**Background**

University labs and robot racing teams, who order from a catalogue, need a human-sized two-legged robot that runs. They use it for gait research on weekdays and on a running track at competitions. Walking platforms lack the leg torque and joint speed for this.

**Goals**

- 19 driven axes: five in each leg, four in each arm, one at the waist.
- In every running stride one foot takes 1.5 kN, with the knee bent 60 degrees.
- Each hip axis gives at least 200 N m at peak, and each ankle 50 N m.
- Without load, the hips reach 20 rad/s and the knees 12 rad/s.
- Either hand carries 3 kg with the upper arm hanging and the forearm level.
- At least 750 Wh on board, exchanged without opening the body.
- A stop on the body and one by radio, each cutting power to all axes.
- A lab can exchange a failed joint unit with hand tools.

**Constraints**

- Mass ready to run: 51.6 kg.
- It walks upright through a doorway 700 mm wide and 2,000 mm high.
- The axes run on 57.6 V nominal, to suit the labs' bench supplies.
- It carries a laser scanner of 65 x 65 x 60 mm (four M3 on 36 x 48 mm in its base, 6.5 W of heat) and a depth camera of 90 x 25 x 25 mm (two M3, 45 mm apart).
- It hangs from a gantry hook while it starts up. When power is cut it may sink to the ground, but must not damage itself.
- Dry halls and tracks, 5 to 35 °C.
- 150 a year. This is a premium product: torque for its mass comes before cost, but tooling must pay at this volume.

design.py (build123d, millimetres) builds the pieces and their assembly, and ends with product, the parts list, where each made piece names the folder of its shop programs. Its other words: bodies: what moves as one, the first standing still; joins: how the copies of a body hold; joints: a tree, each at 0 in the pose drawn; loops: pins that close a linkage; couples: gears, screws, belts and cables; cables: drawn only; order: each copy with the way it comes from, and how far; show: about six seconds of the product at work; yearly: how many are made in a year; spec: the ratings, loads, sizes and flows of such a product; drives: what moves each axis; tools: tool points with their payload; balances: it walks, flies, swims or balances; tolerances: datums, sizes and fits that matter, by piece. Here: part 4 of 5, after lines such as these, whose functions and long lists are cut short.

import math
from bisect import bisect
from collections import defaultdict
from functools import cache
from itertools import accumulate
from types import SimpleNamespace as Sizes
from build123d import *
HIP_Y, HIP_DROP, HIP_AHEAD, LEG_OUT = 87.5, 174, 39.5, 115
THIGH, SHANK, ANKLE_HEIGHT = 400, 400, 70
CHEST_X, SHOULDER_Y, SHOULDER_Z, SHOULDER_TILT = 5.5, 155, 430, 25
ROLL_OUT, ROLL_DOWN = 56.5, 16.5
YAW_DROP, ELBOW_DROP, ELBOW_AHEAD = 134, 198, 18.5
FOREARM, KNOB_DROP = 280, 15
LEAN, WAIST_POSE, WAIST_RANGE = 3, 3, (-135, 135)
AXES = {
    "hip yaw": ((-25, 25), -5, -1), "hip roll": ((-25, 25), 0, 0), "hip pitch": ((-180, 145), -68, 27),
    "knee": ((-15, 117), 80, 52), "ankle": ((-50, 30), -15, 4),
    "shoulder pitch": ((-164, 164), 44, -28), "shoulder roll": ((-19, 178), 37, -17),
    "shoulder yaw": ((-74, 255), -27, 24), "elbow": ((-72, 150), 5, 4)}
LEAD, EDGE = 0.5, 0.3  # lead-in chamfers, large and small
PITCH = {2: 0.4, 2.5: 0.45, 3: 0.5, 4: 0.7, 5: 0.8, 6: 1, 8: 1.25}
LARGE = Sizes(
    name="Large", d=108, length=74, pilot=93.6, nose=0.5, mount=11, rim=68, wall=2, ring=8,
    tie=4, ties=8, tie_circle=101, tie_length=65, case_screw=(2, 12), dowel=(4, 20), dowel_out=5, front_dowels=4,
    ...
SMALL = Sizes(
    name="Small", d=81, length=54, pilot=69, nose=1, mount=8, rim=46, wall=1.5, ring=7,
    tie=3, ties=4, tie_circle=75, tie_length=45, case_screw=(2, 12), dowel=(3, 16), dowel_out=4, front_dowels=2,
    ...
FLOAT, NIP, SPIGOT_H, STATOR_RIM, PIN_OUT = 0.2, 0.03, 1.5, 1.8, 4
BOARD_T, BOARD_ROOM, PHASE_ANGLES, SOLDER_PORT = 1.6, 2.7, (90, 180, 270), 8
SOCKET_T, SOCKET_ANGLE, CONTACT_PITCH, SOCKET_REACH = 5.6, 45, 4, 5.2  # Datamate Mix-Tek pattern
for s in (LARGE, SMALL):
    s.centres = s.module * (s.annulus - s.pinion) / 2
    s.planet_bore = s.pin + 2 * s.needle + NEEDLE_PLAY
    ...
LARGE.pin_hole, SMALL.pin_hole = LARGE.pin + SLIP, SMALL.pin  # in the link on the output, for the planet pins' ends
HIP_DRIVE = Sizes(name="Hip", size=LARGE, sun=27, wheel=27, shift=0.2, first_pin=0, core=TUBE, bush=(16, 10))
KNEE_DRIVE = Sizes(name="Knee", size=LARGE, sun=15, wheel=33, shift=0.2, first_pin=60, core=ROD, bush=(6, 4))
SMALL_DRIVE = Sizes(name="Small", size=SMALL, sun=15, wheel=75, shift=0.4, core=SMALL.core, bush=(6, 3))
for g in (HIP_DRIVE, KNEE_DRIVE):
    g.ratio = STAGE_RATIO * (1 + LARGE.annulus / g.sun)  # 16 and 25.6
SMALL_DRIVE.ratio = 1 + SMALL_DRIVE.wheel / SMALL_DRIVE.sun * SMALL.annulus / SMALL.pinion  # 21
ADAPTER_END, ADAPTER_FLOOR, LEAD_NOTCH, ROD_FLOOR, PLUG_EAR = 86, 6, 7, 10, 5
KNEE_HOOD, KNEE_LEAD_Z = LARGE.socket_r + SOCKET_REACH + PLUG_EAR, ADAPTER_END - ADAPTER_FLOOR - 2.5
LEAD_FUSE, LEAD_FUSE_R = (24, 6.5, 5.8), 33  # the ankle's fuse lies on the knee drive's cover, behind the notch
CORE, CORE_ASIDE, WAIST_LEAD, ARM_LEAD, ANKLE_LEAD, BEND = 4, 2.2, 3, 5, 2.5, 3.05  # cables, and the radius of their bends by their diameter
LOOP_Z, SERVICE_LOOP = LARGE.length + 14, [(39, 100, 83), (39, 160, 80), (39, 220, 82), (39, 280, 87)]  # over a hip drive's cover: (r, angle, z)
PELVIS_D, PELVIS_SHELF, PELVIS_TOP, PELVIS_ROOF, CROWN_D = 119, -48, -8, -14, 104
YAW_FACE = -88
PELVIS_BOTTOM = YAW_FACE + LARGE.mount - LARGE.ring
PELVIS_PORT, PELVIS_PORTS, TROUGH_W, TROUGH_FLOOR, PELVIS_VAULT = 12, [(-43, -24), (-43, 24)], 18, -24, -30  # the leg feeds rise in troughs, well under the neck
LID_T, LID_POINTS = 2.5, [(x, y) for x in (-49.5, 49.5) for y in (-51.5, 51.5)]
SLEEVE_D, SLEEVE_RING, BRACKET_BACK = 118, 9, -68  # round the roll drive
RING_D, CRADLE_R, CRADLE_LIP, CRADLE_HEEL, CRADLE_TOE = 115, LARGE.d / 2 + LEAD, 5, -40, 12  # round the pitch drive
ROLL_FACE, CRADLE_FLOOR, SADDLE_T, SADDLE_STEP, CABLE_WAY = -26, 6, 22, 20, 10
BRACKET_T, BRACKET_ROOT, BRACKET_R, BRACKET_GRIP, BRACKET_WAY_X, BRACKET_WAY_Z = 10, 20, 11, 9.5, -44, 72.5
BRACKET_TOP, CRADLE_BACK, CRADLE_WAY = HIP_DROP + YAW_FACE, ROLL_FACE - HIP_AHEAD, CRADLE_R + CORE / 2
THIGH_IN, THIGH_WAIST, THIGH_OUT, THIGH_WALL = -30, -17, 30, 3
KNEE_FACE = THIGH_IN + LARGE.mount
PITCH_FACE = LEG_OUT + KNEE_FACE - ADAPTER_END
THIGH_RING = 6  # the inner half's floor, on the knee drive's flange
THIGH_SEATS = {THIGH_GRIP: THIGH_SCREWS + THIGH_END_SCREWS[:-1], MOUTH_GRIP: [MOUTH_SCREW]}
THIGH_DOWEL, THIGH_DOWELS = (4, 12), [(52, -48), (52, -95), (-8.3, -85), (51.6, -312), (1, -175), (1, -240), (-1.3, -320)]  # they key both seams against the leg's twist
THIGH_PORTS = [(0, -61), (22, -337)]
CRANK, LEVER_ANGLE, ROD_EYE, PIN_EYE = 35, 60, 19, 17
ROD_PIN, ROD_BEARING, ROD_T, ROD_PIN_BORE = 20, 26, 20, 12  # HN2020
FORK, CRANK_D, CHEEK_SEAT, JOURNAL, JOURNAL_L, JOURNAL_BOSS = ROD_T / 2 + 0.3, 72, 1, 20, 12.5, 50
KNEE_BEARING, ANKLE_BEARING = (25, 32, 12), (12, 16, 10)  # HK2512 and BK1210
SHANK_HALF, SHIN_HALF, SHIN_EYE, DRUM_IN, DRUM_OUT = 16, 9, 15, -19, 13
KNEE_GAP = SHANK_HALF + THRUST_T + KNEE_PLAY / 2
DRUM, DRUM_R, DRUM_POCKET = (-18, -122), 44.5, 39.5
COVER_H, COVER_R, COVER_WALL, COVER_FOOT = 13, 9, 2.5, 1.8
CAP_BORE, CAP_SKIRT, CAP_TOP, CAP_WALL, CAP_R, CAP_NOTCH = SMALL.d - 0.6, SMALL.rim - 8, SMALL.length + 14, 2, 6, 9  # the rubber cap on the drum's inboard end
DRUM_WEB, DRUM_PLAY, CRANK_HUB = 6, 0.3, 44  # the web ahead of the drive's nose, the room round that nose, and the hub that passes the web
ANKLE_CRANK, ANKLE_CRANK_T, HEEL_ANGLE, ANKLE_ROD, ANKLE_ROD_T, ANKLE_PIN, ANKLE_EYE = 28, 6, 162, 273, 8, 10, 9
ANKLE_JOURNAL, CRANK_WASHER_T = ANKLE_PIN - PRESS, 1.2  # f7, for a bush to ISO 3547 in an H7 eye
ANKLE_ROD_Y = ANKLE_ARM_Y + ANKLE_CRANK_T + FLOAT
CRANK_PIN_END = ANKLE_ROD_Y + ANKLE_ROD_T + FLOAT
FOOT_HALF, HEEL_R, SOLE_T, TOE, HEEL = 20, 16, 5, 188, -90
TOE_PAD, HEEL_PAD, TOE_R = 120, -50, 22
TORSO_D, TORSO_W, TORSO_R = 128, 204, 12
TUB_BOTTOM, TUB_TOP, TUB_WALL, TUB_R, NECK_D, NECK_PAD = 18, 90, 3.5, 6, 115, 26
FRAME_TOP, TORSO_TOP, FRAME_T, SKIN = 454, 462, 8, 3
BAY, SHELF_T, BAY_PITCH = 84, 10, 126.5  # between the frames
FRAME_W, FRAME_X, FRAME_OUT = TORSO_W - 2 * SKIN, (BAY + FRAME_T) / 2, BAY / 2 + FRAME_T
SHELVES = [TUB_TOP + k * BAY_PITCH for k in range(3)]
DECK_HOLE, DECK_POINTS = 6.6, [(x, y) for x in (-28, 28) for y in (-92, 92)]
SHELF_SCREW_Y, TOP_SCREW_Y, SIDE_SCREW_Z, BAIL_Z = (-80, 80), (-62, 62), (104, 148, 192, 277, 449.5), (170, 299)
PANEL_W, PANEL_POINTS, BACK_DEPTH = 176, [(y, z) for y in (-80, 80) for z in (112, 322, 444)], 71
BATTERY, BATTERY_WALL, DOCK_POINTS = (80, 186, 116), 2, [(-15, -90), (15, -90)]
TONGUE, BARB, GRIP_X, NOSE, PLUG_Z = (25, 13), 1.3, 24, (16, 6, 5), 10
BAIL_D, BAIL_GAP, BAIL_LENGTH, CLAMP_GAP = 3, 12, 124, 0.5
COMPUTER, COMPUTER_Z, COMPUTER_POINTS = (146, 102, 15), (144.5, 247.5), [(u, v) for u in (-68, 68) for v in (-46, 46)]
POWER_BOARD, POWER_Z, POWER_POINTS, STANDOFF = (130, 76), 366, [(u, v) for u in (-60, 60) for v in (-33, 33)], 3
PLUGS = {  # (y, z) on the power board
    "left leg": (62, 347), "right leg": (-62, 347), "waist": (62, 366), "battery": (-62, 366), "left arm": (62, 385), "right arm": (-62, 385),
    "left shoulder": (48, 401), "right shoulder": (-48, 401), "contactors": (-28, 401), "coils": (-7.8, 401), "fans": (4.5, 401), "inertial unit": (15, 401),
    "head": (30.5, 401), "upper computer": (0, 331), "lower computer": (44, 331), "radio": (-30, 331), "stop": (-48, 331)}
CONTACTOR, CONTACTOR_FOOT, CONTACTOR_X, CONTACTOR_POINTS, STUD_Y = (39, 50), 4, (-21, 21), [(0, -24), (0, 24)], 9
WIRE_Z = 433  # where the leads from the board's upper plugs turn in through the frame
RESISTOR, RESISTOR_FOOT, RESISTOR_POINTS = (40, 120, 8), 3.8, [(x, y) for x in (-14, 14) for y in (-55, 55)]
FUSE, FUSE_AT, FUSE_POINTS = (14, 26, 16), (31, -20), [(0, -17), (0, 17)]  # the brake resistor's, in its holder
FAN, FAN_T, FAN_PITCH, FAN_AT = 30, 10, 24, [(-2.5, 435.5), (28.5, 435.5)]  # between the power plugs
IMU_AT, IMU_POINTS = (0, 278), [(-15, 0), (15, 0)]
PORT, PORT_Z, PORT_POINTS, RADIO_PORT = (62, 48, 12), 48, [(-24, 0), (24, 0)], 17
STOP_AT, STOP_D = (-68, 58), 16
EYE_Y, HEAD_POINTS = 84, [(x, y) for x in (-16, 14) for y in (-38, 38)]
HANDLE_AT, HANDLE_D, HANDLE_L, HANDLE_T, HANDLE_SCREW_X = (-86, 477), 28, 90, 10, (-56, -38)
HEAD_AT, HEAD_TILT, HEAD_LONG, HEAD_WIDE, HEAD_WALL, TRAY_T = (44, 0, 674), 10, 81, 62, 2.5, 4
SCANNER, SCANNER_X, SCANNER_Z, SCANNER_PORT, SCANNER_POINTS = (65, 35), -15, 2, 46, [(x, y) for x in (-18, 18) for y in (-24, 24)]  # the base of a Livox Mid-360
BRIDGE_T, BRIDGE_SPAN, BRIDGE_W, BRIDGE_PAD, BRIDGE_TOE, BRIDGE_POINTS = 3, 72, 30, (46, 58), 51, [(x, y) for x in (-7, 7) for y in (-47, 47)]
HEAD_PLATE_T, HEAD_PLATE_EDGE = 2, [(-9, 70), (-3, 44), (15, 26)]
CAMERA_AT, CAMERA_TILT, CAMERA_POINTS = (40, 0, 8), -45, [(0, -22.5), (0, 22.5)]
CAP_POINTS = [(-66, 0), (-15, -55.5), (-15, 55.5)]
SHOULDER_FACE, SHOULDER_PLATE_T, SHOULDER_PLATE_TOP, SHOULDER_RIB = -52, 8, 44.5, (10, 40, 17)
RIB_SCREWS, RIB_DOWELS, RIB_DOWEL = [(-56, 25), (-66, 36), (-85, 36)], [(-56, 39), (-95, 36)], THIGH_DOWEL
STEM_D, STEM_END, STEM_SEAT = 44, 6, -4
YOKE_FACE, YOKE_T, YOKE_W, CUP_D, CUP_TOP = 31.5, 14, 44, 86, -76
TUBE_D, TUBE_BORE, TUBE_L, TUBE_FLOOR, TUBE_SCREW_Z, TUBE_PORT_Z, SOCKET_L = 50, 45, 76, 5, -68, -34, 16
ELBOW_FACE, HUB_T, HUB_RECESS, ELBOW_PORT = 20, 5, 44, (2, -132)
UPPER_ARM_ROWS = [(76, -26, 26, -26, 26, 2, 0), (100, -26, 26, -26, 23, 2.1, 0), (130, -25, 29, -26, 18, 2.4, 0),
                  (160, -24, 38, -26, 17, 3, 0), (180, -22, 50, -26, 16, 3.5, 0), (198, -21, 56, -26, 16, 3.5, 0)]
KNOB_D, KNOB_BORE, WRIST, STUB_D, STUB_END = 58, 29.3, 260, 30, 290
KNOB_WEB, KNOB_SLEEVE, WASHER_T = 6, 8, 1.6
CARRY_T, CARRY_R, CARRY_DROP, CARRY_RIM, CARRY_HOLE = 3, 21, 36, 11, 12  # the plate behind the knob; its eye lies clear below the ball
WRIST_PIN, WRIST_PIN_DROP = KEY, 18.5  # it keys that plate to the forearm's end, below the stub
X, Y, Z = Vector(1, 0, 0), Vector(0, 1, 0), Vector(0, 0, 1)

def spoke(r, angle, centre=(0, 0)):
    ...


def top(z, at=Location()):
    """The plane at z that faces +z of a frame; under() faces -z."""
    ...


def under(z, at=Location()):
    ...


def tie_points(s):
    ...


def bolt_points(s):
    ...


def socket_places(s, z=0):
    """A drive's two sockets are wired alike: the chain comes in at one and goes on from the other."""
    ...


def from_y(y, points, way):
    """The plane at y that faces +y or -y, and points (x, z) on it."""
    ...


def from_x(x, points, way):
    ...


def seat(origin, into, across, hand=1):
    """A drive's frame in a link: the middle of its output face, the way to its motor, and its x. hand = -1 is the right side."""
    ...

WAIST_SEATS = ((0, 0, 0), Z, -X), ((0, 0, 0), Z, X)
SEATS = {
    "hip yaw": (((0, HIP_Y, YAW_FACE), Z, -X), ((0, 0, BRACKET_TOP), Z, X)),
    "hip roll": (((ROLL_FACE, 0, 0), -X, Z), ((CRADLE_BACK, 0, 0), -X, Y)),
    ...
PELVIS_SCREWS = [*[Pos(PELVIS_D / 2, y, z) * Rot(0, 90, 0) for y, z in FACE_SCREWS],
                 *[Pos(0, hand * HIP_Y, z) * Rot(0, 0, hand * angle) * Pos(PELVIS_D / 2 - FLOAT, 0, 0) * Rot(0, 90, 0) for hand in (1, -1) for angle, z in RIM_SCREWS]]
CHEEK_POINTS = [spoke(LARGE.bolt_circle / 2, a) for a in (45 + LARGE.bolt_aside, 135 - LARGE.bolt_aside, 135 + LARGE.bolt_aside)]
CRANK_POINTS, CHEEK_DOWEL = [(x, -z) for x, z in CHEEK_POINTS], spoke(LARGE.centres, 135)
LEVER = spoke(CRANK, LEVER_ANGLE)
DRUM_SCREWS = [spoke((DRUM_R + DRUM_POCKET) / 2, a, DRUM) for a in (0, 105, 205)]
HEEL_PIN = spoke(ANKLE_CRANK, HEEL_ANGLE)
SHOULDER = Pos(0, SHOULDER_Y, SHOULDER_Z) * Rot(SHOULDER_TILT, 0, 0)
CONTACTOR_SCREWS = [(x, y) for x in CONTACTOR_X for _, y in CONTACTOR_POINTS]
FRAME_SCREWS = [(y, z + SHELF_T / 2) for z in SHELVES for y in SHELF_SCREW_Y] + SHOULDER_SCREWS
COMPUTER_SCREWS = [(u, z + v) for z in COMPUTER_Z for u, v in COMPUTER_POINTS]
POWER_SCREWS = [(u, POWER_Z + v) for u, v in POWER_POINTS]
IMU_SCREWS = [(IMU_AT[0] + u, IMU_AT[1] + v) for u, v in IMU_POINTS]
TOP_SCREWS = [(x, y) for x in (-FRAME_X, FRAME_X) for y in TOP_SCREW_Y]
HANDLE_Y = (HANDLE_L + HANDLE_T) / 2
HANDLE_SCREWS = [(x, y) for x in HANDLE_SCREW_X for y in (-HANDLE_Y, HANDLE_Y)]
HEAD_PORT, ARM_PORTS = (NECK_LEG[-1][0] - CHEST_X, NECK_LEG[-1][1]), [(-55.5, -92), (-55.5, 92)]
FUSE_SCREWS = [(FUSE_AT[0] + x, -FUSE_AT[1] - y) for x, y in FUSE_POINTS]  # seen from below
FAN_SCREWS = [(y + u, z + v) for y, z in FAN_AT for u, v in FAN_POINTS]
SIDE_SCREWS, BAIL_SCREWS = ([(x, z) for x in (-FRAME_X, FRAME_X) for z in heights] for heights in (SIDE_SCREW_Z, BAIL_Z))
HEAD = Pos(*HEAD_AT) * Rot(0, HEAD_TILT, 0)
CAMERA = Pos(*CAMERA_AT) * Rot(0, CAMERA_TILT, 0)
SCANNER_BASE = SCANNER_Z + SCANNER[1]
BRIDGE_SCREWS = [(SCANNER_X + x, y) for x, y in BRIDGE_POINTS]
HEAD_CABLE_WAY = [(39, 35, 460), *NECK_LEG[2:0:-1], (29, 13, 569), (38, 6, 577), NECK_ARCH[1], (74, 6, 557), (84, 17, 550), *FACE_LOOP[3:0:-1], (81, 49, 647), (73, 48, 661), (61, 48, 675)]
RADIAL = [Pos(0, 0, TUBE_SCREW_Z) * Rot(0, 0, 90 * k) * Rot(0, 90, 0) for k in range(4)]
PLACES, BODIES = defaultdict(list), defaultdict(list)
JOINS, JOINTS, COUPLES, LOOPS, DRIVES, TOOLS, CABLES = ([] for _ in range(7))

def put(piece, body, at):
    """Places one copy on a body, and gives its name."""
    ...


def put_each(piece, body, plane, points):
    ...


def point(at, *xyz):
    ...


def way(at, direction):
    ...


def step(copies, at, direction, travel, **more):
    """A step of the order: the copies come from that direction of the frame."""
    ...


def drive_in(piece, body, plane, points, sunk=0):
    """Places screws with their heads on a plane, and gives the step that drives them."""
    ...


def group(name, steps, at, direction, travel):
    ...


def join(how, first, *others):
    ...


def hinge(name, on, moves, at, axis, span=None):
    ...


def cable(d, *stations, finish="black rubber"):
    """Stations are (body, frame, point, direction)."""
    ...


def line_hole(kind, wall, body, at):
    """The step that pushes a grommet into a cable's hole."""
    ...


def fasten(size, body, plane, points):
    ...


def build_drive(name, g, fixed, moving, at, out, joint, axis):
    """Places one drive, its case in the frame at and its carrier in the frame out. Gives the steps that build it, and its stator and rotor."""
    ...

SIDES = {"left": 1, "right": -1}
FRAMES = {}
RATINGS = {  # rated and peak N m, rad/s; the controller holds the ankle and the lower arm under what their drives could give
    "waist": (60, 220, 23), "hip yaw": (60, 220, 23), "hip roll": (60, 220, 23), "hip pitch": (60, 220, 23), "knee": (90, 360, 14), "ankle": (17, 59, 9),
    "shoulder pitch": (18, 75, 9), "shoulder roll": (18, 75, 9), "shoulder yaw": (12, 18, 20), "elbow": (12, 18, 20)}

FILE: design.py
def links(side):
    """For each axis of one side: the body that it is on, the body that it moves, where it lies there, and its direction."""
    k = SIDES[side]
    return {"hip yaw": ("pelvis", f"{side} hip bracket", Pos(0, k * HIP_Y, -HIP_DROP), Z),
            "hip roll": (f"{side} hip bracket", f"{side} hip cradle", Pos(HIP_AHEAD, 0, 0), X),
            "hip pitch": (f"{side} hip cradle", f"{side} thigh", Pos(0, k * LEG_OUT, 0), Y),
            "knee": (f"{side} thigh", f"{side} shank", Pos(0, 0, -THIGH), Y),
            "ankle": (f"{side} shank", f"{side} foot", Pos(0, 0, -SHANK), Y),
            "shoulder pitch": ("torso", f"{side} shoulder", Pos(CHEST_X, k * SHOULDER_Y, SHOULDER_Z) * Rot(k * SHOULDER_TILT, 0, 0), Y),
            "shoulder roll": (f"{side} shoulder", f"{side} yoke", Pos(-CHEST_X, k * ROLL_OUT, -ROLL_DOWN) * Rot(-k * SHOULDER_TILT, 0, 0), X),
            "shoulder yaw": (f"{side} yoke", f"{side} upper arm", Pos(0, 0, -YAW_DROP), Z),
            "elbow": (f"{side} upper arm", f"{side} forearm", Pos(ELBOW_AHEAD, 0, -ELBOW_DROP), Y)}


def stride(axis, side):
    return AXES[axis][1 if side == "left" else 2]


def stand(height):
    """Lays out all frames with the waist at that height."""
    FRAMES["pelvis"] = Pos(0, 0, height) * Rot(0, 0, 180) * Rot(0, LEAN, 0)
    FRAMES["torso"] = FRAMES["pelvis"] * Rot(0, 0, WAIST_POSE)
    for side in SIDES:
        for axis, (on, moves, where, direction) in links(side).items():
            FRAMES[moves] = FRAMES[on] * where * Rot(*(direction * stride(axis, side)))


stand(0)
stand(-min(point(FRAMES["left foot"], TOE - TOE_R, y, -ANKLE_HEIGHT)[2] for y in (-TOE_R, TOE_R)))
PELVIS, TORSO = FRAMES["pelvis"], FRAMES["torso"]
CHEST = TORSO * Pos(CHEST_X, 0, 0)


def rate(joint, axis, motor):
    rated, peak, speed = RATINGS[axis]
    DRIVES.append({"joint": joint, "by": motor, "rated": rated, "peak": peak, "speed": round(math.degrees(speed)), "brake": False})


def drive(side, axis, g, by_cover=False, crank=None):
    """One axis with its drive. Gives the steps that mount the drive, and the frames of its case and its output."""
    (on, moves, where, direction), hand, name = links(side)[axis], SIDES[side], f"{side} {axis}"
    limits = sorted(limit * (1 if direction == Y else hand) - stride(axis, side) for limit in AXES[axis][0])
    along, s = way(FRAMES[moves], direction), g.size
    at = FRAMES[on] * (where if on == "torso" else Location()) * seat(*SEATS[axis][0], hand)
    out = FRAMES[crank or moves] * seat(*SEATS[axis][1], hand)
    hinge(name, on, moves, FRAMES[moves] if crank else at, along, limits)
    if crank:
        hinge(crank, on, crank, at, along)
    steps, motor = build_drive(name, g, on, crank or moves, at, out, crank or name, along)
    rate(name, axis, motor)
    steps = group(f"{name} drive", steps, at, -Z if by_cover else Z, 90 if by_cover else 45)
    if g is not KNEE_DRIVE:
        steps.append(drive_in(f"Cap screw M{s.tie}x{s.tie_length}", on, under(s.mount, at) if by_cover else top(s.rim, at), tie_points(s)))
    return steps, at, out


def on_output(piece, body, out, s, screws, grip, at=None, sunk=0):
    """Steps that set a link on a drive's output and screw it down."""
    return [step(put(piece, body, at or FRAMES[body]), out, -Z, 15), drive_in(screws, body, under(-grip, out), bolt_points(s), sunk)]


def across(at, x, y, z, hand):
    """A frame on a link's point whose z points outboard."""
    return at * Pos(x, hand * y, z) * Rot(-90 * hand, 0, 0)

def plug(body, at, s, mouth, side):
    """A cable's stations at the socket on that side of a drive's x axis: mouth -1 leads in, +1 leads out."""
    return [(body, at, (*spoke(s.socket_r, side * SOCKET_ANGLE), z), (0, 0, mouth)) for z in (s.length - 1, s.length + 2)[::mouth]]


def via(body, at, hand, *points):
    """A cable's corners on one body, given for the left side."""
    return [(body, Vector(point(at, x, hand * y, z))) for x, y, z in points]


def lay(d, *corners):
    """A cable that runs straight from corner to corner, and rounds each in its least bend."""
    runs = [(b - a).normalized() for (_, a), (_, b) in zip(corners, corners[1:])]
    stations = [(*corners[0], runs[0])]
    for (body, corner), before, after in zip(corners[1:], runs, runs[1:]):
        half, radius = math.radians(before.get_angle(after)) / 2, BEND * d
        crown = corner + (after - before).normalized() * radius * (1 / math.cos(half) - 1)
        stations += [(body, corner - before * radius * math.tan(half), before), *[(body, crown, before + after)] * (half > 0.5), (body, corner + after * radius * math.tan(half), after)]
    cable(d, *[(body, Location(), p, v) for body, p, v in [*stations, (*corners[-1], runs[-1])]])


def socket_corners(body, at, side, aside, higher=0):
    """A core's corners from a large drive's socket up to the height of its loop."""
    return via(body, at * Rot(0, 0, side * SOCKET_ANGLE), side, *[(LARGE.socket_r, aside, z) for z in (LARGE.length - 1, LOOP_Z + higher)])


def through_hollow(body, at, side, aside, *loop):
    """The same from its second socket, round a loop over the cover if one is given, and into its cable tube."""
    angle, flip = (loop[-1][1], -1) if loop else (SOCKET_ANGLE, 1)
    return [*socket_corners(body, at, side, flip * aside, (CORE_ASIDE + aside) * bool(loop)),
            *via(body, at, side, *[(*spoke(r + aside, a), z) for r, a, z in loop], (*spoke(aside, angle + 90), LOOP_Z))]


def run(body, at, hand, *stations):
    """Stations on one body, given for the left side."""
    return [(body, at, (x, hand * y, z), (u, hand * v, w)) for (x, y, z), (u, v, w) in stations]


def leaves(name, shift=(0, 0)):
    """The station at which a cable leaves the power board, square to the nearest edge."""
    y, z = PLUGS[name]
    out = (0, y, 0) if abs(y) > POWER_POINTS[-1][0] else (0, 0, z - POWER_Z)
    return (-57, y + shift[0], z + shift[1]), out


def from_board(name, x, dz=0):
    """A cable's first corner, in its plug on the power board."""
    return x, PLUGS[name][0], PLUGS[name][1] + dz


def ankle_linkage(angle):
    """Angles about y of the ankle's crank and rod on the shank, for an angle of the foot."""
    pin = spoke(ANKLE_CRANK, HEEL_ANGLE - angle, (0, -SHANK))
    far = math.dist(pin, DRUM)
    crank = math.degrees(math.atan2(pin[1] - DRUM[1], pin[0] - DRUM[0]) + math.acos((far ** 2 + ANKLE_CRANK ** 2 - ANKLE_ROD ** 2) / (2 * far * ANKLE_CRANK)))
    eye = spoke(ANKLE_CRANK, crank, DRUM)
    return -crank, math.degrees(math.atan2(eye[0] - pin[0], eye[1] - pin[1]))


def build_hip(side):
    hand, (bracket, cradle, thigh) = SIDES[side], (f"{side} {b}" for b in ("hip bracket", "hip cradle", "thigh"))
    first, yaw, yaw_out = drive(side, "hip yaw", HIP_DRIVE)
    roll_steps, roll, roll_out = drive(side, "hip roll", HIP_DRIVE)
    pitch_steps, pitch, pitch_out = drive(side, "hip pitch", HIP_DRIVE, by_cover=True)
    steps = [*on_output("Hip bracket", bracket, yaw_out, LARGE, "Cap screw M6x20", BRACKET_GRIP), *roll_steps,
             *on_output("Hip cradle", cradle, roll_out, LARGE, "Cap screw M6x16", CRADLE_FLOOR, FRAMES[cradle] * Rot(90 - 90 * hand, 0, 0)), *pitch_steps]
    for piece, body, at in (("Hip bracket", bracket, FRAMES[bracket] * Pos(BRACKET_WAY_X, 0, BRACKET_WAY_Z) * Rot(0, -90, 0)),
                            ("Hip cradle", cradle, pitch * Pos(CRADLE_WAY, 0, LARGE.rim + LARGE.ring))):
        steps.append(line_hole("Hip", f"{piece}-{len(PLACES[piece])}", body, at))
    knee = FRAMES[thigh] * seat(*SEATS["knee"][0], hand)
    (px, py), feed, over, way_x = PELVIS_PORTS[1], PLUGS["left leg"][1], LOOP_Z - 1, -CRADLE_WAY
    for w in (CORE_ASIDE, -CORE_ASIDE):
        lay(CORE, *via("torso", CHEST, hand, from_board("left leg", -57.5, w), (-57.5, 92 + w, feed + w), (-55.5 - w, 91, over - 5), (-CHEST_X - w, 34, over), (-CHEST_X - w, CORE_ASIDE, over)),
            *via("pelvis", PELVIS, hand, (-w, CORE_ASIDE, w - 72), (px + w, py, w - 72), (px + w, py, PELVIS_TOP), (px + w, 64, PELVIS_TOP), (px + w, 88 - w, YAW_FACE + LOOP_Z - w)),
            *socket_corners("pelvis", yaw, -hand, -w, -w)[::-1])
        lay(CORE, *through_hollow("pelvis", yaw, hand, w),
            *via(bracket, FRAMES[bracket], hand, (0, -w, BRACKET_WAY_Z), (BRACKET_BACK, -w, BRACKET_WAY_Z), (ROLL_FACE - LOOP_Z, -20 - w, 54)), *socket_corners(bracket, roll, -hand, w)[::-1])
        lay(CORE, *through_hollow(bracket, roll, hand, w), *via(cradle, FRAMES[cradle], hand, (way_x, 0, -w), (way_x, PITCH_FACE - LOOP_Z - w, -w)),
            *socket_corners(cradle, pitch, -hand, w, w)[::-1])
        lay(CORE, *through_hollow(cradle, pitch, hand, w, *SERVICE_LOOP), *via(thigh, knee * Rot(0, 0, -SOCKET_ANGLE), hand, (0, -w, KNEE_LEAD_Z), (KNEE_HOOD, -w, KNEE_LEAD_Z)))
    return first, steps


def build_lower_leg(side):
    """Shank, ankle drive, crank, rod and foot. Gives the steps, the shank's copy and the ankle drive's frame."""
    hand, Side, (shank, foot, crank, rod) = SIDES[side], side.title(), (f"{side} {b}" for b in ("shank", "foot", "ankle crank", "ankle rod"))
    flip, (swing, slant), at, sole = Rot(90 - 90 * hand, 0, 0), ankle_linkage(stride("ankle", side)), FRAMES[shank], FRAMES[foot]
    FRAMES[crank] = at * Pos(DRUM[0], 0, DRUM[1]) * Rot(0, swing, 0)
    FRAMES[rod] = FRAMES[crank] * Pos(ANKLE_CRANK, hand * (ANKLE_ROD_Y + ANKLE_ROD_T / 2), 0) * Rot(0, slant - swing, 0)
    drive_steps, case, out = drive(side, "ankle", SMALL_DRIVE, crank=crank)
    hinge(rod, crank, rod, FRAMES[rod], way(at, Y))
    LOOPS.append({"between": [rod, foot], "at": point(FRAMES[rod], 0, 0, -ANKLE_ROD), "axis": way(at, Y)})
    bar, link, arch = put(f"{Side} shank", shank, at), put("Ankle rod", rod, FRAMES[rod]), put("Foot", foot, sole)
    bushes = [put("Ankle rod bush", rod, across(FRAMES[rod], 0, -ANKLE_ROD_T / 2, z, 1)) for z in (0, -ANKLE_ROD)]
    cups = {k: put("Ankle needle cup", foot, across(sole, 0, FOOT_HALF - ANKLE_BEARING[2], 0, k)) for k in (1, -1)}
    washers = {k: put("Ankle washer", shank, across(at, 0, SHIN_HALF, -SHANK, k)) for k in (1, -1)}
    pads = [put(pad, foot, sole * Pos(0, 0, -ANKLE_HEIGHT)) for pad in ("Toe pad", "Heel pad")]
    axle, heel_pin = put("Ankle axle", shank, across(at, 0, 0, -SHANK, hand)), put("Heel pin", foot, across(sole, HEEL_PIN[0], -FOOT_HALF, HEEL_PIN[1], hand))
    crank_steps = on_output("Ankle crank", crank, out, SMALL, "Countersunk screw M4x20", DRUM_WEB + ANKLE_CRANK_T, FRAMES[crank] * flip)
    pin_end = across(FRAMES[crank], ANKLE_CRANK, CRANK_PIN_END, 0, hand)
    join("press", link, *bushes)
    join("press", bar, axle)
    join("glue", arch, *pads)
    join("press", arch, heel_pin, *cups.values())
    lid, cap = Plane(across(at, 0, DRUM_OUT + COVER_FOOT, 0, hand)), put("Ankle cap", shank, case)
    join("press", f"Small motor housing-{len(PLACES['Small motor housing'])}", cap)
    return [step(bar, at, Z, 5), *drive_steps, *crank_steps, *group(rod, [step(link, at, Y, 5), step(bushes, at, Y, 12)], at, Y * hand, 20),
            step(put("Crank washer", crank, pin_end), pin_end, Z, 10), drive_in("Button screw M5x8", crank, top(CRANK_WASHER_T, pin_end), [(0, 0)]),
            *[step(washer, at, Y * k, 5) for k, washer in washers.items()],
            *group(foot, [step(arch, sole, Z, 5), step(pads, sole, -Z, 10)], sole, -Z, 50), step(axle, at, Y * hand, 45),
            *[step(cup, at, Y * k, 15) for k, cup in cups.items()], step(heel_pin, at, Y * hand, 45),
            step(put(f"{Side} ankle cover", shank, at), at, Y * hand, 10), step(cap, case, Z, 20),
            drive_in("Button screw M2.5x6", shank, lid, [(x, -hand * z) for x, z in DRUM_SCREWS])], bar, case


def build_leg(side):
    hand, Side, (thigh, shank, crank, rod) = SIDES[side], side.title(), (f"{side} {b}" for b in ("thigh", "shank", "knee crank", "knee rod"))
    at, outboard, swing = FRAMES[thigh], Y * hand, stride("knee", side) - LEVER_ANGLE
    FRAMES[crank] = at * Rot(0, swing, 0)
    FRAMES[rod] = FRAMES[crank] * Pos(CRANK, 0, 0) * Rot(0, -swing, 0)
    drive_steps, case, out = drive(side, "knee", KNEE_DRIVE, by_cover=True, crank=crank)
    hinge(rod, crank, rod, FRAMES[rod], way(at, Y))
    LOOPS.append({"between": [rod, shank], "at": point(FRAMES[rod], 0, 0, -THIGH), "axis": way(at, Y)})
    lower, bar, ankle = build_lower_leg(side)
    inner, outer, link = put(f"{Side} inner thigh", thigh, at), put(f"{Side} outer thigh", thigh, at), put("Knee rod", rod, FRAMES[rod])
    arm, cheek = put("Knee crank", crank, FRAMES[crank] * Rot(90 - 90 * hand, 0, 0)), put(f"{Side} crank cheek", crank, FRAMES[crank])
    needles = [put("Rod bearing", rod, across(FRAMES[rod], 0, -ROD_T / 2, z, 1)) for z in (0, -THIGH)]
    top_pin, low_pin = put("Rod pin", crank, across(FRAMES[crank], CRANK, -SHANK_HALF, 0, hand)), put("Rod pin", shank, across(FRAMES[shank], LEVER[0], -SHANK_HALF, LEVER[1], hand))
    axle = put("Knee axle", shank, across(FRAMES[shank], 0, 0, 0, hand))
    inside, outside, journal = (put("Knee needle cup", thigh, across(at, 0, KNEE_GAP + FLOAT, z, k)) for z, k in ((-THIGH, -hand), (-THIGH, hand), (0, hand)))
    washers = {k: put("Knee washer", shank, across(FRAMES[shank], 0, SHANK_HALF, 0, k)) for k in (1, -1)}
    race = put("Crank race", crank, across(FRAMES[crank], 0, SHANK_HALF, 0, hand))
    cheek_pin = put("Short pin", crank, across(FRAMES[crank], CHEEK_DOWEL[0], KNEE_FACE + PIN_OUT + LEAD, CHEEK_DOWEL[1], hand))
    dowels = [put("Thigh dowel", thigh, across(at, x, -THIGH_DOWEL[1] / 2, z, hand)) for x, z in THIGH_DOWELS]
    plugs = {put("Knee plug", thigh, case * place): case * place for place in socket_places(LARGE, LARGE.board_z + BOARD_T)}
    for knee_plug, place in plugs.items():
        join("press", knee_plug.replace("Knee plug", "Angled drive socket"), knee_plug)
        drive_steps[0]["steps"].append(step(knee_plug, place, X, 25))
    fuse = put("Ankle fuse", thigh, case * Pos(LEAD_FUSE_R, 0, LARGE.length))
    drive_steps[0]["steps"].append(step(fuse, case, Z, 10))
    join("glue", fuse.replace("Ankle fuse", "Knee drive cover"), fuse)
    join("press", link, *needles)
    join("press", arm, top_pin)
    join("press", bar, low_pin, axle)
    join("press", inner, inside, *dowels)
    join("press", outer, outside, journal)
    join("press", cheek, cheek_pin)
    join("glue", cheek, race)
    lower += [step(axle, at, outboard, 45), *[step(washer, at, Y * k, 20) for k, washer in washers.items()],
              *group(rod, [step(link, at, Y, 5), step(needles, at, Y, 16)], FRAMES[shank] * Rot(0, -LEVER_ANGLE, 0), X, 40), step(low_pin, at, outboard, 30)]
    (x0, z0), (x1, z1), floor, low = *THIGH_PORTS, THIGH_WAIST + THIGH_WALL + ANKLE_LEAD / 2 + FLOAT, LARGE.length + LEAD_FUSE[2] / 2
    drum, socket, roof = CRADLE_R + ANKLE_LEAD / 2, spoke(SMALL.socket_r, -SOCKET_ANGLE), CAP_TOP - CAP_WALL - ANKLE_LEAD
    lay(ANKLE_LEAD, *via(thigh, case, 1, (*spoke(KNEE_HOOD, SOCKET_ANGLE), KNEE_LEAD_Z), (0, 0, low), (LEAD_FUSE_R - LEAD_FUSE[0] / 2, 0, low)))
    lay(ANKLE_LEAD, *via(thigh, case, 1, (LEAD_FUSE_R + LEAD_FUSE[0] / 2, 0, low), (drum, 0, low), (drum, 0, 40), (-z0, 0, 22)),
        *via(thigh, at, hand, (x0, floor + 4, z0), (x0 + 2, floor, z0 - 30), (7, floor, -140), (x1, floor, z1 + 30), (x1, floor + 3, z1), (x1, THIGH_IN - 10, z1)),
        *via(shank, FRAMES[shank], hand, (4, -52, 0), (-10, -26, -46)),
        *via(shank, ankle, hand, (DRUM_R + 2, 0, 14), (DRUM_R + 2, 0, roof), (33, 0, roof), (*socket, roof), (*socket, SMALL.length - 1)))
    # With the outer thigh off and one plug drawn, the eight tie screws free the whole leg with its closed knee drive.
    return [*on_output("Knee adapter", thigh, FRAMES[thigh] * seat(*SEATS["hip pitch"][1], hand), LARGE, "Countersunk screw M6x16", ADAPTER_FLOOR, case), *drive_steps,
            *group(f"{side} inner thigh", [step(inner, at, Y, 5), step(inside, at, outboard, 30), step(dowels, at, outboard, 10),
                                           *[line_hole("Thigh", inner, thigh, across(at, x, -THIGH_IN, z, -hand)) for x, z in THIGH_PORTS]], at, outboard, 20),
            drive_in("Cap screw M4x70", thigh, under(LARGE.mount - THIGH_RING, case), tie_points(LARGE)),
            *group(crank, [step(arm, at, Y, 5), step(top_pin, at, outboard, 12)], at, outboard, 30),
            drive_in("Countersunk screw M6x18", crank, Plane(across(FRAMES[crank], 0, -FORK, 0, hand)), [(x, -hand * z) for x, z in CRANK_POINTS]),
            *group(f"{side} lower leg", lower, at, outboard, 40),
            *group(f"{side} crank cheek", [step(cheek, at, Y, 5), step(race, at, outboard, 15), step(cheek_pin, at, -outboard, 10)], at, outboard, 25),
            drive_in("Cap screw M6x30", crank, Plane(across(FRAMES[crank], 0, CHEEK_SEAT, 0, hand)), [(x, -hand * z) for x, z in CHEEK_POINTS], SHANK_HALF - CHEEK_SEAT),
            *group(f"{side} outer thigh", [step(outer, at, Y, 5), step([outside, journal], at, -outboard, 30)], at, outboard, 30),
            *[drive_in("Cap screw M3x25", thigh, Plane(across(at, 0, grip, 0, -hand)), [(x, hand * z) for x, z in screws], -THIGH_IN - grip) for grip, screws in THIGH_SEATS.items()]]


def build_arm(side):
    """Gives the steps for the pitch drive inside the torso, and those for the arm."""
    hand, Side, (shoulder, yoke, upper, fore) = SIDES[side], side.title(), (f"{side} {b}" for b in ("shoulder", "yoke", "upper arm", "forearm"))
    pitch_steps, pitch, pitch_out = drive(side, "shoulder pitch", SMALL_DRIVE)
    roll_steps, roll, roll_out = drive(side, "shoulder roll", SMALL_DRIVE, by_cover=True)
    yaw_steps, yaw, yaw_out = drive(side, "shoulder yaw", SMALL_DRIVE, by_cover=True)
    elbow_steps, elbow, elbow_out = drive(side, "elbow", SMALL_DRIVE, by_cover=True)
    plate = put("Shoulder plate", "torso", CHEST * Rot(0, 0, 90 - 90 * hand) * SHOULDER)
    pins = {way: put_each("Rib dowel", "torso", Plane(PLACES["Shoulder plate"][-1] * plane.location), points)
            for way in (1, -1) for plane, points in [from_x(way * (BAY - RIB_DOWEL[1]) / 2, RIB_DOWELS, way)]}
    join("press", plate, *pins[1], *pins[-1])
    ball = FRAMES[fore] * Pos(FOREARM, 0, -KNOB_DROP) * Rot(0, 90, 0)
    stub = ball * Pos(0, 0, STUB_END - FOREARM)
    forearm = on_output(f"{Side} forearm", fore, elbow_out, SMALL, "Cap screw M4x12", HUB_T)
    cap, knob, sleeve = put("Elbow cap", fore, under(-HUB_T, elbow_out).location), put("Hand knob", fore, ball), put("Knob sleeve", fore, stub)
    join("press", knob, sleeve)
    join("press", forearm[0]["put"][0], cap)
    eye = put("Carrying eye", fore, ball * Pos(0, 0, WRIST - FOREARM))
    pin = put("Wrist pin", fore, ball * Pos(WRIST_PIN_DROP, 0, WRIST + CARRY_T - WRIST_PIN[1] - FOREARM))
    join("press", forearm[0]["put"][0], pin)
    TOOLS.append({"on": eye, "at": point(ball, CARRY_DROP, 0, WRIST + CARRY_T / 2 - FOREARM), "payload_kg": 3})
    tube, housing = on_output("Arm tube", upper, yaw_out, SMALL, "Cap screw M4x12", TUBE_FLOOR), put(f"{Side} elbow housing", upper, FRAMES[upper])
    steps = [*on_output(f"{Side} shoulder bracket", shoulder, pitch_out, SMALL, "Cap screw M4x55", STEM_SEAT - SHOULDER_FACE, sunk=42), *roll_steps,
             *on_output("Arm yoke", yoke, roll_out, SMALL, "Cap screw M4x16", YOKE_T - 5), *yaw_steps,
             *tube, line_hole("Arm", tube[0]["put"][0], upper, FRAMES[upper] * Pos(TUBE_D / 2, 0, TUBE_PORT_Z) * Rot(0, 90, 0)),
             step(housing, yaw_out, -Z, 25), line_hole("Elbow", housing, upper, across(FRAMES[upper], ELBOW_PORT[0], -UPPER_ARM_ROWS[2][3], ELBOW_PORT[1], -hand)),
             *[drive_in("Button screw M4x8", upper, top(TUBE_D / 2, FRAMES[upper] * r), [(0, 0)]) for r in RADIAL], *elbow_steps, *forearm,
             step(cap, elbow_out, -Z, 15), step(pin, ball, Z, 10), step(eye, ball, Z, 35), step(knob, ball, Z, 35), step(sleeve, ball, Z, 25),
             step(put("Knob washer", fore, stub * Pos(0, 0, KNOB_WEB)), ball, Z, 20), drive_in("Button screw M6x16", fore, top(KNOB_WEB + WASHER_T, stub), [(0, 0)], sunk=10)]
    ends = lambda body, at, side, out=19: via(body, at, side, *[(*spoke(SMALL.socket_r, SOCKET_ANGLE), SMALL.length + z) for z in (out, -1)])
    lay(ARM_LEAD, *via("torso", CHEST, hand, from_board("left shoulder", -57.5), (-57.5, 47, WIRE_Z), (-24, 28, WIRE_Z)), *ends("torso", pitch, hand, 26))
    lay(ARM_LEAD, *via("torso", CHEST, hand, from_board("left arm", -57.5), (-55.5, 93.5, PLUGS["left arm"][1]), (*ARM_PORTS[1], 482), (-86, 98, 478), (-102, 108, 445), (-106, 126, 408), (-100, 160, 398)),
        *ends(shoulder, roll, -hand, 34))
    lay(ARM_LEAD, *ends(shoulder, roll, hand, 36)[::-1], *via(yoke, FRAMES[yoke], hand, (-54, -4, -44)), *ends(yoke, yaw, hand, 14))
    lay(ARM_LEAD, *ends(yoke, yaw, -hand, 22)[::-1], *via(yoke, FRAMES[yoke], hand, (-10, 54, -64), (14, 72, -104)),
        *via(upper, FRAMES[upper], hand, (48, 36, TUBE_PORT_Z + 22), (56, 0, TUBE_PORT_Z), (6, 0, TUBE_PORT_Z), (ELBOW_PORT[0], 0, ELBOW_PORT[1]), (ELBOW_PORT[0], -50, ELBOW_PORT[1])), *ends(upper, elbow, hand))
    aside = [step(plate, CHEST, X, 5), *[step(pair, CHEST, X * k * hand, 10) for k, pair in pins.items()], *pitch_steps]
    way_in = [[round(length * v, 2) for v in way(CHEST, direction)] for direction, length in ((X, RIB_DOWEL[1] / 2 + 1), (Z, 120))]  # down, then back on its dowels
    return [{"group": f"{side} shoulder plate", "steps": aside}, {"put": [f"@{side} shoulder plate"], "path": way_in}], steps


def screw_on(piece, face, points=None):
    """Screws in the torso, from a plane and its points in the chest's frame."""
    plane, points = (face, points) if points else face
    return drive_in(piece, "torso", Plane(CHEST * plane.location), points)


def wall_frame(x, y, z, way):
    """A frame on a wall of the torso, with z out of the wall and y up."""
    return CHEST * Plane((x, y, z), Y * way, X * way).location


def build_waist():
    hinge("waist", "pelvis", "torso", PELVIS, way(PELVIS, Z), [limit - WAIST_POSE for limit in WAIST_RANGE])
    at, out = TORSO * seat(*WAIST_SEATS[0]), PELVIS * seat(*WAIST_SEATS[1])
    tub = put("Torso tub", "torso", CHEST)
    steps, motor = build_drive("waist", HIP_DRIVE, "torso", "pelvis", at, out, "waist", way(PELVIS, -Z))
    rate("waist", "waist", motor)
    stop, blister = wall_frame(-TORSO_D / 2, *STOP_AT, -1), wall_frame(TORSO_D / 2, 0, PORT_Z, 1)
    radio = put("Radio receiver", "torso", blister * Pos(0, -8, 0))
    join("glue", tub, radio)
    socket, over = spoke(LARGE.socket_r, 180 - SOCKET_ANGLE, (-CHEST_X, 0)), LOOP_Z - 4.5
    lay(WAIST_LEAD, *via("torso", CHEST, 1, from_board("waist", -57), (-52.5, 92, PLUGS["waist"][1]), (-51.8, 96, 330), (-51.8, 96, over - 8), (-50, 60, over), (*socket, over), (*socket, LARGE.length - 1)))
    return [*group("tub", [step(tub, at, Z, 5), step(put("Stop button", "torso", stop), stop, Z, 30), step(put("Stop button nut", "torso", stop * Pos(0, 0, -TUB_WALL - 3)), stop, -Z, 25),
                           *group("waist drive", steps, at, Z, 95), drive_in("Cap screw M4x65", "torso", top(LARGE.rim, at), tie_points(LARGE)),
                           line_hole("Tub", tub, "torso", blister * Pos(0, RADIO_PORT, 0)), step(radio, blister, Z, 10), step(put("Radio cover", "torso", blister), blister, Z, 15),
                           drive_in("Button screw M3x8", "torso", top(3, blister), PORT_POINTS)], at, Z, 20),
            drive_in("Cap screw M6x25", "pelvis", under(PELVIS_ROOF, out), bolt_points(LARGE)),
            step(put("Pelvis lid", "pelvis", PELVIS * Pos(0, 0, PELVIS_BOTTOM)), PELVIS, -Z, 15),
            drive_in("Countersunk screw M3x8", "pelvis", under(PELVIS_BOTTOM - LID_T, PELVIS), LID_POINTS)]


def build_chest(shoulders):
    """Frames, shelves, electronics, top and covers."""
    shelves = [put("Battery shelf", "torso", CHEST * Pos(0, 0, z)) for z in SHELVES]
    front, back = (put("Torso frame", "torso", CHEST * Rot(0, 0, turn) * Pos(FRAME_X, 0, 0)) for turn in (0, 180))
    steps = [step(shelves[0], CHEST, Z, 10), screw_on("Countersunk screw M5x20", top(TUB_TOP + SHELF_T), DECK_POINTS), step(back, CHEST, -X, 10)]
    lined = [step(shelves[1], CHEST, Z, 5), *[line_hole("Shelf", shelves[1], "torso", under(SHELVES[1], CHEST * Pos(x, y)).location) for x, y in DECK_POINTS if y < 0]]
    for z, above in zip(SHELVES, (group("middle shelf", lined, CHEST, X, 10), [step(shelves[2], CHEST, X, 10)])):
        steps += [step(put("Battery dock", "torso", CHEST * Pos(0, DOCK_POINTS[0][1], z + SHELF_T)), CHEST, Z, 10),
                  screw_on("Button screw M3x8", top(z + SHELF_T + 3), DOCK_POINTS), *above]
    steps += [step([put("Contactor", "torso", CHEST * Pos(x, 0, SHELVES[-1] + SHELF_T)) for x in CONTACTOR_X], CHEST, Z, 10),
              screw_on("Cap screw M4x12", top(SHELVES[-1] + SHELF_T + CONTACTOR_FOOT), CONTACTOR_SCREWS),
              *shoulders, screw_on("Countersunk screw M4x16", from_x(-FRAME_OUT, FRAME_SCREWS, -1)),
              step(front, CHEST, X, 10), screw_on("Countersunk screw M4x16", from_x(FRAME_OUT, FRAME_SCREWS, 1)),
              step(put("Inertial unit", "torso", wall_frame(FRAME_OUT, *IMU_AT, 1)), CHEST, X, 10), screw_on("Button screw M3x8", from_x(FRAME_OUT + 3, IMU_SCREWS, 1)),
              step([put("Spacer", "torso", wall_frame(-FRAME_OUT, *p, -1)) for p in COMPUTER_SCREWS + POWER_SCREWS], CHEST, -X, 10),
              step([put("Computer", "torso", wall_frame(-FRAME_OUT - STANDOFF, 0, z, -1)) for z in COMPUTER_Z], CHEST, -X, 20),
              screw_on("Cap screw M3x12", from_x(-FRAME_OUT - STANDOFF - 3, COMPUTER_SCREWS, -1)),
              step(put("Power board", "torso", wall_frame(-FRAME_OUT - STANDOFF, 0, POWER_Z, -1)), CHEST, -X, 20),
              screw_on("Cap screw M3x12", from_x(-FRAME_OUT - STANDOFF - BOARD_T, POWER_SCREWS, -1)),
              *group("torso top", [step(put("Torso top", "torso", CHEST), CHEST, Z, 5), step(put("Brake resistor", "torso", CHEST * Pos(0, 0, FRAME_TOP)), CHEST, -Z, 10),
                                   step(put("Brake fuse", "torso", CHEST * Pos(*FUSE_AT, FRAME_TOP)), CHEST, -Z, 10),
                                   screw_on("Button screw M3x8", under(FRAME_TOP - RESISTOR_FOOT), RESISTOR_POINTS + FUSE_SCREWS)], CHEST, Z, 15),
              screw_on("Countersunk screw M4x16", top(TORSO_TOP), TOP_SCREWS),
              *[line_hole("Shoulder", "Torso top-1", "torso", CHEST * Pos(*p, TORSO_TOP)) for p in ARM_PORTS],
              step(put_each("Lifting eye", "torso", top(TORSO_TOP, CHEST * Rot(0, 0, 90)), [(-EYE_Y, 0), (EYE_Y, 0)]), CHEST, Z, 15),
              step(put("Chest cover", "torso", CHEST), CHEST, X, 20), screw_on("Button screw M3x8", from_x(FRAME_OUT + 3, PANEL_POINTS, 1)),
              *group("back cover", [step(put("Back cover", "torso", CHEST), CHEST, X, 5),
                                    step([put("Fan", "torso", wall_frame(2 - BACK_DEPTH, *p, 1)) for p in FAN_AT], CHEST, X, 25),
                                    screw_on("Button screw M3x16", from_x(-BACK_DEPTH, FAN_SCREWS, -1)),
                                    step([put("Fan nut", "torso", wall_frame(2 + FAN_T - BACK_DEPTH, *p, 1)) for p in FAN_SCREWS], CHEST, X, 10)], CHEST, -X, 30),
              screw_on("Button screw M3x8", from_x(-FRAME_OUT - 3, PANEL_POINTS, -1))]
    handle = [step(put("Handle grip", "torso", across(CHEST, HANDLE_AT[0], -HANDLE_L / 2, HANDLE_AT[1], 1)), CHEST, Z, 5)]
    for side, hand in SIDES.items():
        steps += [step(put(f"{side.title()} side cover", "torso", CHEST), CHEST, Y * hand, 40),
                  screw_on("Button screw M3x8", from_y(hand * TORSO_W / 2, SIDE_SCREWS + BAIL_SCREWS * (hand < 0), hand))]
        handle += [step(put("Handle arm", "torso", CHEST * Pos(0, hand * HANDLE_Y, 0)), CHEST, Y * hand, 10),
                   screw_on("Button screw M6x20", from_y(hand * (HANDLE_L / 2 + HANDLE_T), [HANDLE_AT], hand))]
    return [*steps, *group("handle", handle, CHEST, Z, 10), screw_on("Cap screw M4x16", top(TORSO_TOP + 9), HANDLE_SCREWS)]


def build_batteries():
    steps = []
    for number, (shelf, bail_z) in enumerate(zip(SHELVES, BAIL_Z), 1):
        at, panel = CHEST * Pos(0, TORSO_W / 2, shelf + SHELF_T + BATTERY[2] / 2), across(CHEST, 0, TORSO_W / 2, bail_z, 1)
        cells, (case, lid) = put("Cell block", "torso", at), (put("Battery shell", "torso", at * Rot(0, turn, 0)) for turn in (0, 180))
        key = put("Battery key", "torso", at * Pos(0, -BATTERY[1], BATTERY[2] / 2 - PLUG_Z))
        join("glue", case, cells, lid, key)
        join("snap", "Left side cover-1", case, lid)
        steps += [*group(f"battery {number}", [step(case, at, Y, 5), step(cells, at, -X, 45), step(lid, at, -X, 45), step(key, at, -Y, 5)], at, Y, 200),
                  step(put("Battery bail", "torso", panel * Rot(0, 0, 180) * Pos(5 - BAIL_LENGTH / 2, 0, BAIL_D / 2)), panel, Z, 10),
                  step(put_each("Bail clamp", "torso", Plane(panel), [(-FRAME_X, 0), (FRAME_X, 0)]), panel, Z, 10)]
    return [*steps, screw_on("Cap screw M3x16", from_y(TORSO_W / 2 + 7, BAIL_SCREWS, 1))]

def build_head():
    at, underside = TORSO * HEAD, under(-TRAY_T - HEAD_PLATE_T, TORSO * HEAD)
    bridge = at * Pos(SCANNER_X, 0, 0)
    scanner = [step(put("Laser scanner", "torso", bridge * Pos(0, 0, SCANNER_Z)), at, Z, 5), step(put("Scanner bridge", "torso", bridge), at, Z, 45),
               fasten((3, 8), "torso", top(SCANNER_BASE + BRIDGE_T, bridge), SCANNER_POINTS)]
    steps = [step(put("Head frame", "torso", TORSO), at, Z, 5), step(put("Depth camera", "torso", at * CAMERA), at * CAMERA, X, 40),
             drive_in("Button screw M3x8", "torso", top(15.5, at * CAMERA), CAMERA_POINTS),
             *group("scanner", scanner, at, Z, 50), step(put("Head plate", "torso", at * Pos(0, 0, -TRAY_T)), at, -Z, 22), drive_in("Button screw M3x8", "torso", underside, BRIDGE_SCREWS),
             step(put("Head cap", "torso", at), at, Z, 50), drive_in("Tapping screw", "torso", underside, CAP_POINTS)]
    return [*group("head", steps, TORSO, Z, 20), screw_on("Cap screw M5x12", top(TORSO_TOP + 5), HEAD_POINTS)]


def wire_torso():
    """Batteries, contactors, brake resistor with its fuse and cut-out, stop button, computers, fans and sensors, each to its plug on the power board; and the link between the computers."""
    up, down, ahead, behind, left = (0, 0, 1), (0, 0, -1), (1, 0, 0), (-1, 0, 0), (0, 1, 0)
    (low, high), (x, y) = (z + SHELF_T + 16 for z in SHELVES[:2]), DECK_POINTS[0]
    (rear, front), studs = CONTACTOR_X, SHELVES[-1] + SHELF_T + CONTACTOR[1] + 4
    (fx, fy), fz, resistor, (py, pz) = FUSE_AT, FRAME_TOP - FUSE[2] + 4, FRAME_TOP - RESISTOR[2], PLUGS["contactors"]
    for d, stations in (
            (5, [((6, y, low), up), ((-x, y, 170), up), ((-x, y, high - 18), up), ((11, y, high - 2), behind)]),
            (5, [leaves("battery", (0, 3.5)), ((-56, -79, POWER_Z + 3.5), (0, -1, 0)), ((-52.8, -96, 350), down), ((-46, -95, 321), (0.6, 0, -1)), ((x, y, 260), down),
                 ((x, y, 170), down), ((-6, y, low), down)]),
            (5, [leaves("battery", (0, -3.5)), ((-56, -76, POWER_Z - 3.5), (0, -1, 0)), ((-52.8, -91, 345), down), ((-45, -89.5, 319), (0.8, 0, -1)), ((-6, -90, high), down)]),
            (2, [leaves("stop"), ((-60, -57, 314), (0, -1, 0)), ((-62, -67, 304), down), ((-62, -67, 108), down), ((-57, -77, 90), down), ((-44, -72, 76), ahead),
                 ((-29, -68, 67), down), ((-38, *STOP_AT), behind)]),
            (4, [leaves("upper computer"), ((-57, 0, COMPUTER_Z[1] + COMPUTER[1] / 2), down)]),
            (3, [leaves("lower computer"), ((-57, 44, 315), down), ((-60, 55, 304), left), ((-62, 67, 293), down), ((-62, 67, 184), down), ((-59, 63, 170), (0, -1, -1))]),
            (3, [((-58, -63, 215), (0, -1, 0)), ((-57, -76, 196), down), ((-58, -63, 176), left)]),
            (5, [((front - 3, STUD_Y, studs), behind), ((rear + 3, STUD_Y, studs), behind)]),
            (2, [leaves("inertial unit"), ((-44, 17, 416), ahead), ((43, 17, 416), ahead), ((55, 15, 404), down), ((55, 0, IMU_AT[1] + 12), down)]),
            (2, [leaves("radio"), ((-56, -40, 313), (0, -1, 0)), ((-56, -72, 313), (0, -1, 0)), ((-56, -80, 305), down), ((-56, -80, 140), down), ((-56, -87, 112), down),
                 ((-55, -80, 86), down), ((-43, -78, 74), ahead), ((38, -66, 66), (1, 0.6, 0)), ((54, -8, PORT_Z + RADIO_PORT), left), ((61, 0, PORT_Z + RADIO_PORT), ahead),
                 ((69, 0, PORT_Z + 10), down), ((69, 0, PORT_Z + 3), down)])):
        cable(d, *run("torso", CHEST, 1, *stations))
    for d, aside, stud in ((5, -7, (front, -STUD_Y)), (5, 0, (rear, -STUD_Y)), (1.5, 9, (rear, STUD_Y))):
        lay(d, *via("torso", CHEST, 1, (-57, py + aside, pz), (-57, py + aside, WIRE_Z - 2 * (5 - d)), (*stud, WIRE_Z - 2 * (5 - d)), (*stud, studs)))
    for d, corners in (
            (3, [(rear + 3, -STUD_Y - 2, studs), (fx, fy - 24, studs), (fx, fy - 24, fz), (fx, fy - FUSE[1] / 2, fz)]),
            (3, [(fx, fy + FUSE[1] / 2, fz), (fx, 12, fz), (24, 24, WIRE_Z - 4), (0, 24, WIRE_Z), (0, 24, resistor)]),
            (3, [(-57, py + 5.5, pz), (-57, py + 5.5, WIRE_Z + 5), (-30, 4, WIRE_Z + 3), (-8, 12, WIRE_Z + 3), (-8, 12, resistor)]),
            (2, [from_board("coils", -57), (-57, -7.8, 411), (-45, 0, 413), (rear - 12, 0, 413), (rear - 12, 0, studs - 4)]),
            (2, [from_board("coils", -57), (-57, -5, 415), (-42, 0, 416), (front, 0, 416), (front, 0, studs - 4)]),
            (2, [from_board("coils", -57), (-57, -2, 419), (8, 4, 422), (8, 4, resistor)])):
        lay(d, *via("torso", CHEST, 1, *corners))
    neck, head = Spline(*HEAD_CABLE_WAY), TORSO * HEAD
    for hand, ends in ((1, [((10, 44, 14), (-1, -0.8, 0.5)), ((4, 32.5, 17), (0, -1, 0))]), (-1, [((13, 37, 16), (0.45, -1, 0.6)), ((24, 14, 24), (0.2, -1, 0)), ((31, 4, 17), (1, 0, -1))])):
        for aside, finish in ((0.5, "black rubber"), (1.5, "#c0281e plastic")):
            cable(1, *run("torso", CHEST, 1, leaves("fans", (hand * aside, 0)), ((-63, FAN_AT[hand > 0][0] + hand * (aside - 8), FAN_AT[0][1] - FAN / 2), up)), finish=finish)
        cable(2.5, *run("torso", CHEST, 1, leaves("head", (1.3 * hand, 0)), ((-54, 31 + 1.3 * hand, 412), up), ((-44, 33 + 1.3 * hand, 422), ahead), ((12, 35 + 1.3 * hand, 426), ahead)),
              *run("torso", TORSO, 1, *[(neck @ (k / 20) + Y * 1.2 * hand, neck % (k / 20)) for k in range(21)]), *run("torso", head, 1, *ends))


wire_torso()
ORDER = [step(put("Pelvis", "pelvis", PELVIS), PELVIS, Z, 5), *[line_hole("Pelvis", "Pelvis-1", "pelvis", PELVIS * Pos(*p, TROUGH_FLOOR)) for p in PELVIS_PORTS],
         *[fasten((3, 5), "pelvis", top(0, PELVIS * at), [(0, 0)]) for at in PELVIS_SCREWS]]
waist_steps = build_waist()
(left_yaw, left_hip), (right_yaw, right_hip) = map(build_hip, SIDES)
(left_shoulder, left_arm), (right_shoulder, right_arm) = map(build_arm, SIDES)
ORDER += [*left_yaw, *right_yaw, *waist_steps, *left_hip, *right_hip, *build_leg("left"), *build_leg("right"),
          *build_chest(left_shoulder + right_shoulder), *build_batteries(), *build_head(), *left_arm, *right_arm]


def made(name, material, finish, **more):
    return {name: {"folder": name.lower().replace(" ", "_"), "material": material, "finish": finish, **more}}


def bought(name, what, material, finish, grams, **more):
    return {name: {"bought": what, "material": material, "finish": finish, "grams": grams, **more}}


def threads(points, m, z0, z1, pitch=None, male=False):
    return [{"male": male, "d": m, "pitch": pitch or PITCH[m], "from": [*p, z0], "to": [*p, z1]} for p in points]


BLACK, PAINT, SHELL = "#34383b anodised", "#34383b paint", "#2f3336 plastic"
MADE = {
    ("aluminium 7075-T6", BLACK): [
        *[f"{size} {piece}" for size in ("Large", "Small") for piece in ("bearing housing", "motor housing", "drive cover")],
        *[f"{side} {piece}" for side in ("Left", "Right") for piece in ("inner thigh", "outer thigh", "shank", "shoulder bracket")],
        "Knee drive cover", "Pelvis", "Hip bracket", "Hip cradle", "Knee adapter", "Knee rod", "Ankle rod", "Foot", "Shoulder plate", "Arm yoke"],
    ("aluminium 7075-T6", "aluminium"): [
        *[f"{size} {piece}" for size in ("Large", "Small") for piece in ("carrier", "rotor hub")], "Rod bush", "Left crank cheek", "Right crank cheek"],
    ("aluminium 6061-T6", BLACK): ["Pelvis lid", "Torso tub", "Battery shelf", "Torso frame", "Torso top", "Handle grip", "Handle arm", "Arm tube"],
    ("aluminium 5052-H32", BLACK): ["Scanner bridge", "Head plate"],
    ("aluminium A356", PAINT): [f"{side} {piece}" for side in ("Left", "Right") for piece in ("elbow housing", "forearm")],
    ("alloy steel 42CrMo4", "blackened steel"): ["Knee crank", "Ankle crank"],
    ("bearing steel 100Cr6", "ground steel"): ["Knee axle", "Rod pin", "Ankle axle", "Heel pin", "Wheel race"],
    ("tool steel O1", "ground steel"): ["Large retaining ring", "Small retaining ring", "Small carrier plate"],
    ("spring steel", "bright steel"): ["Large thrust washer"],
    ("case-hardening steel 16MnCr5", "blackened steel"): ["Large ring gear", "Small ring gear"],
    ("case-hardening steel 16MnCr5", "ground steel"): [
        "Large planet pinion", "Small planet pinion", "Large second sun", "Large carrier plate", "Knee carrier plate",
        *[f"{kind} {piece}" for kind in ("Hip", "Knee", "Small") for piece in ("planet wheel", "sun shaft")]],
    ("stainless steel 304", "stainless steel"): ["Cable tube", "Knee encoder rod", "Small encoder rod", "Carrying eye"],
    ("mild steel S235", PAINT): ["Battery bail"],
    ("PA12", SHELL): ["Left ankle cover", "Right ankle cover", "Back cover", "Left side cover", "Right side cover", "Radio cover",
                      "Bail clamp", "Battery key", "Head frame", "Head cap"],
    ("PA12", "#1b1d1f plastic"): ["Chest cover"],
    ("PC-ABS V0", SHELL): ["Battery shell"],
    ("rubber NR", "black rubber"): ["Toe pad", "Heel pad", "Hand knob"],
    ("rubber NBR", "black rubber"): ["Large output seal", "Small output seal", "Elbow cap", "Ankle cap"],
    ("FR4", "green"): ["Driver board", "Large driver board", "Power board"]}
PIECES = {}
for (material, finish), names in MADE.items():
    for name in names:
        PIECES |= made(name, material, finish)
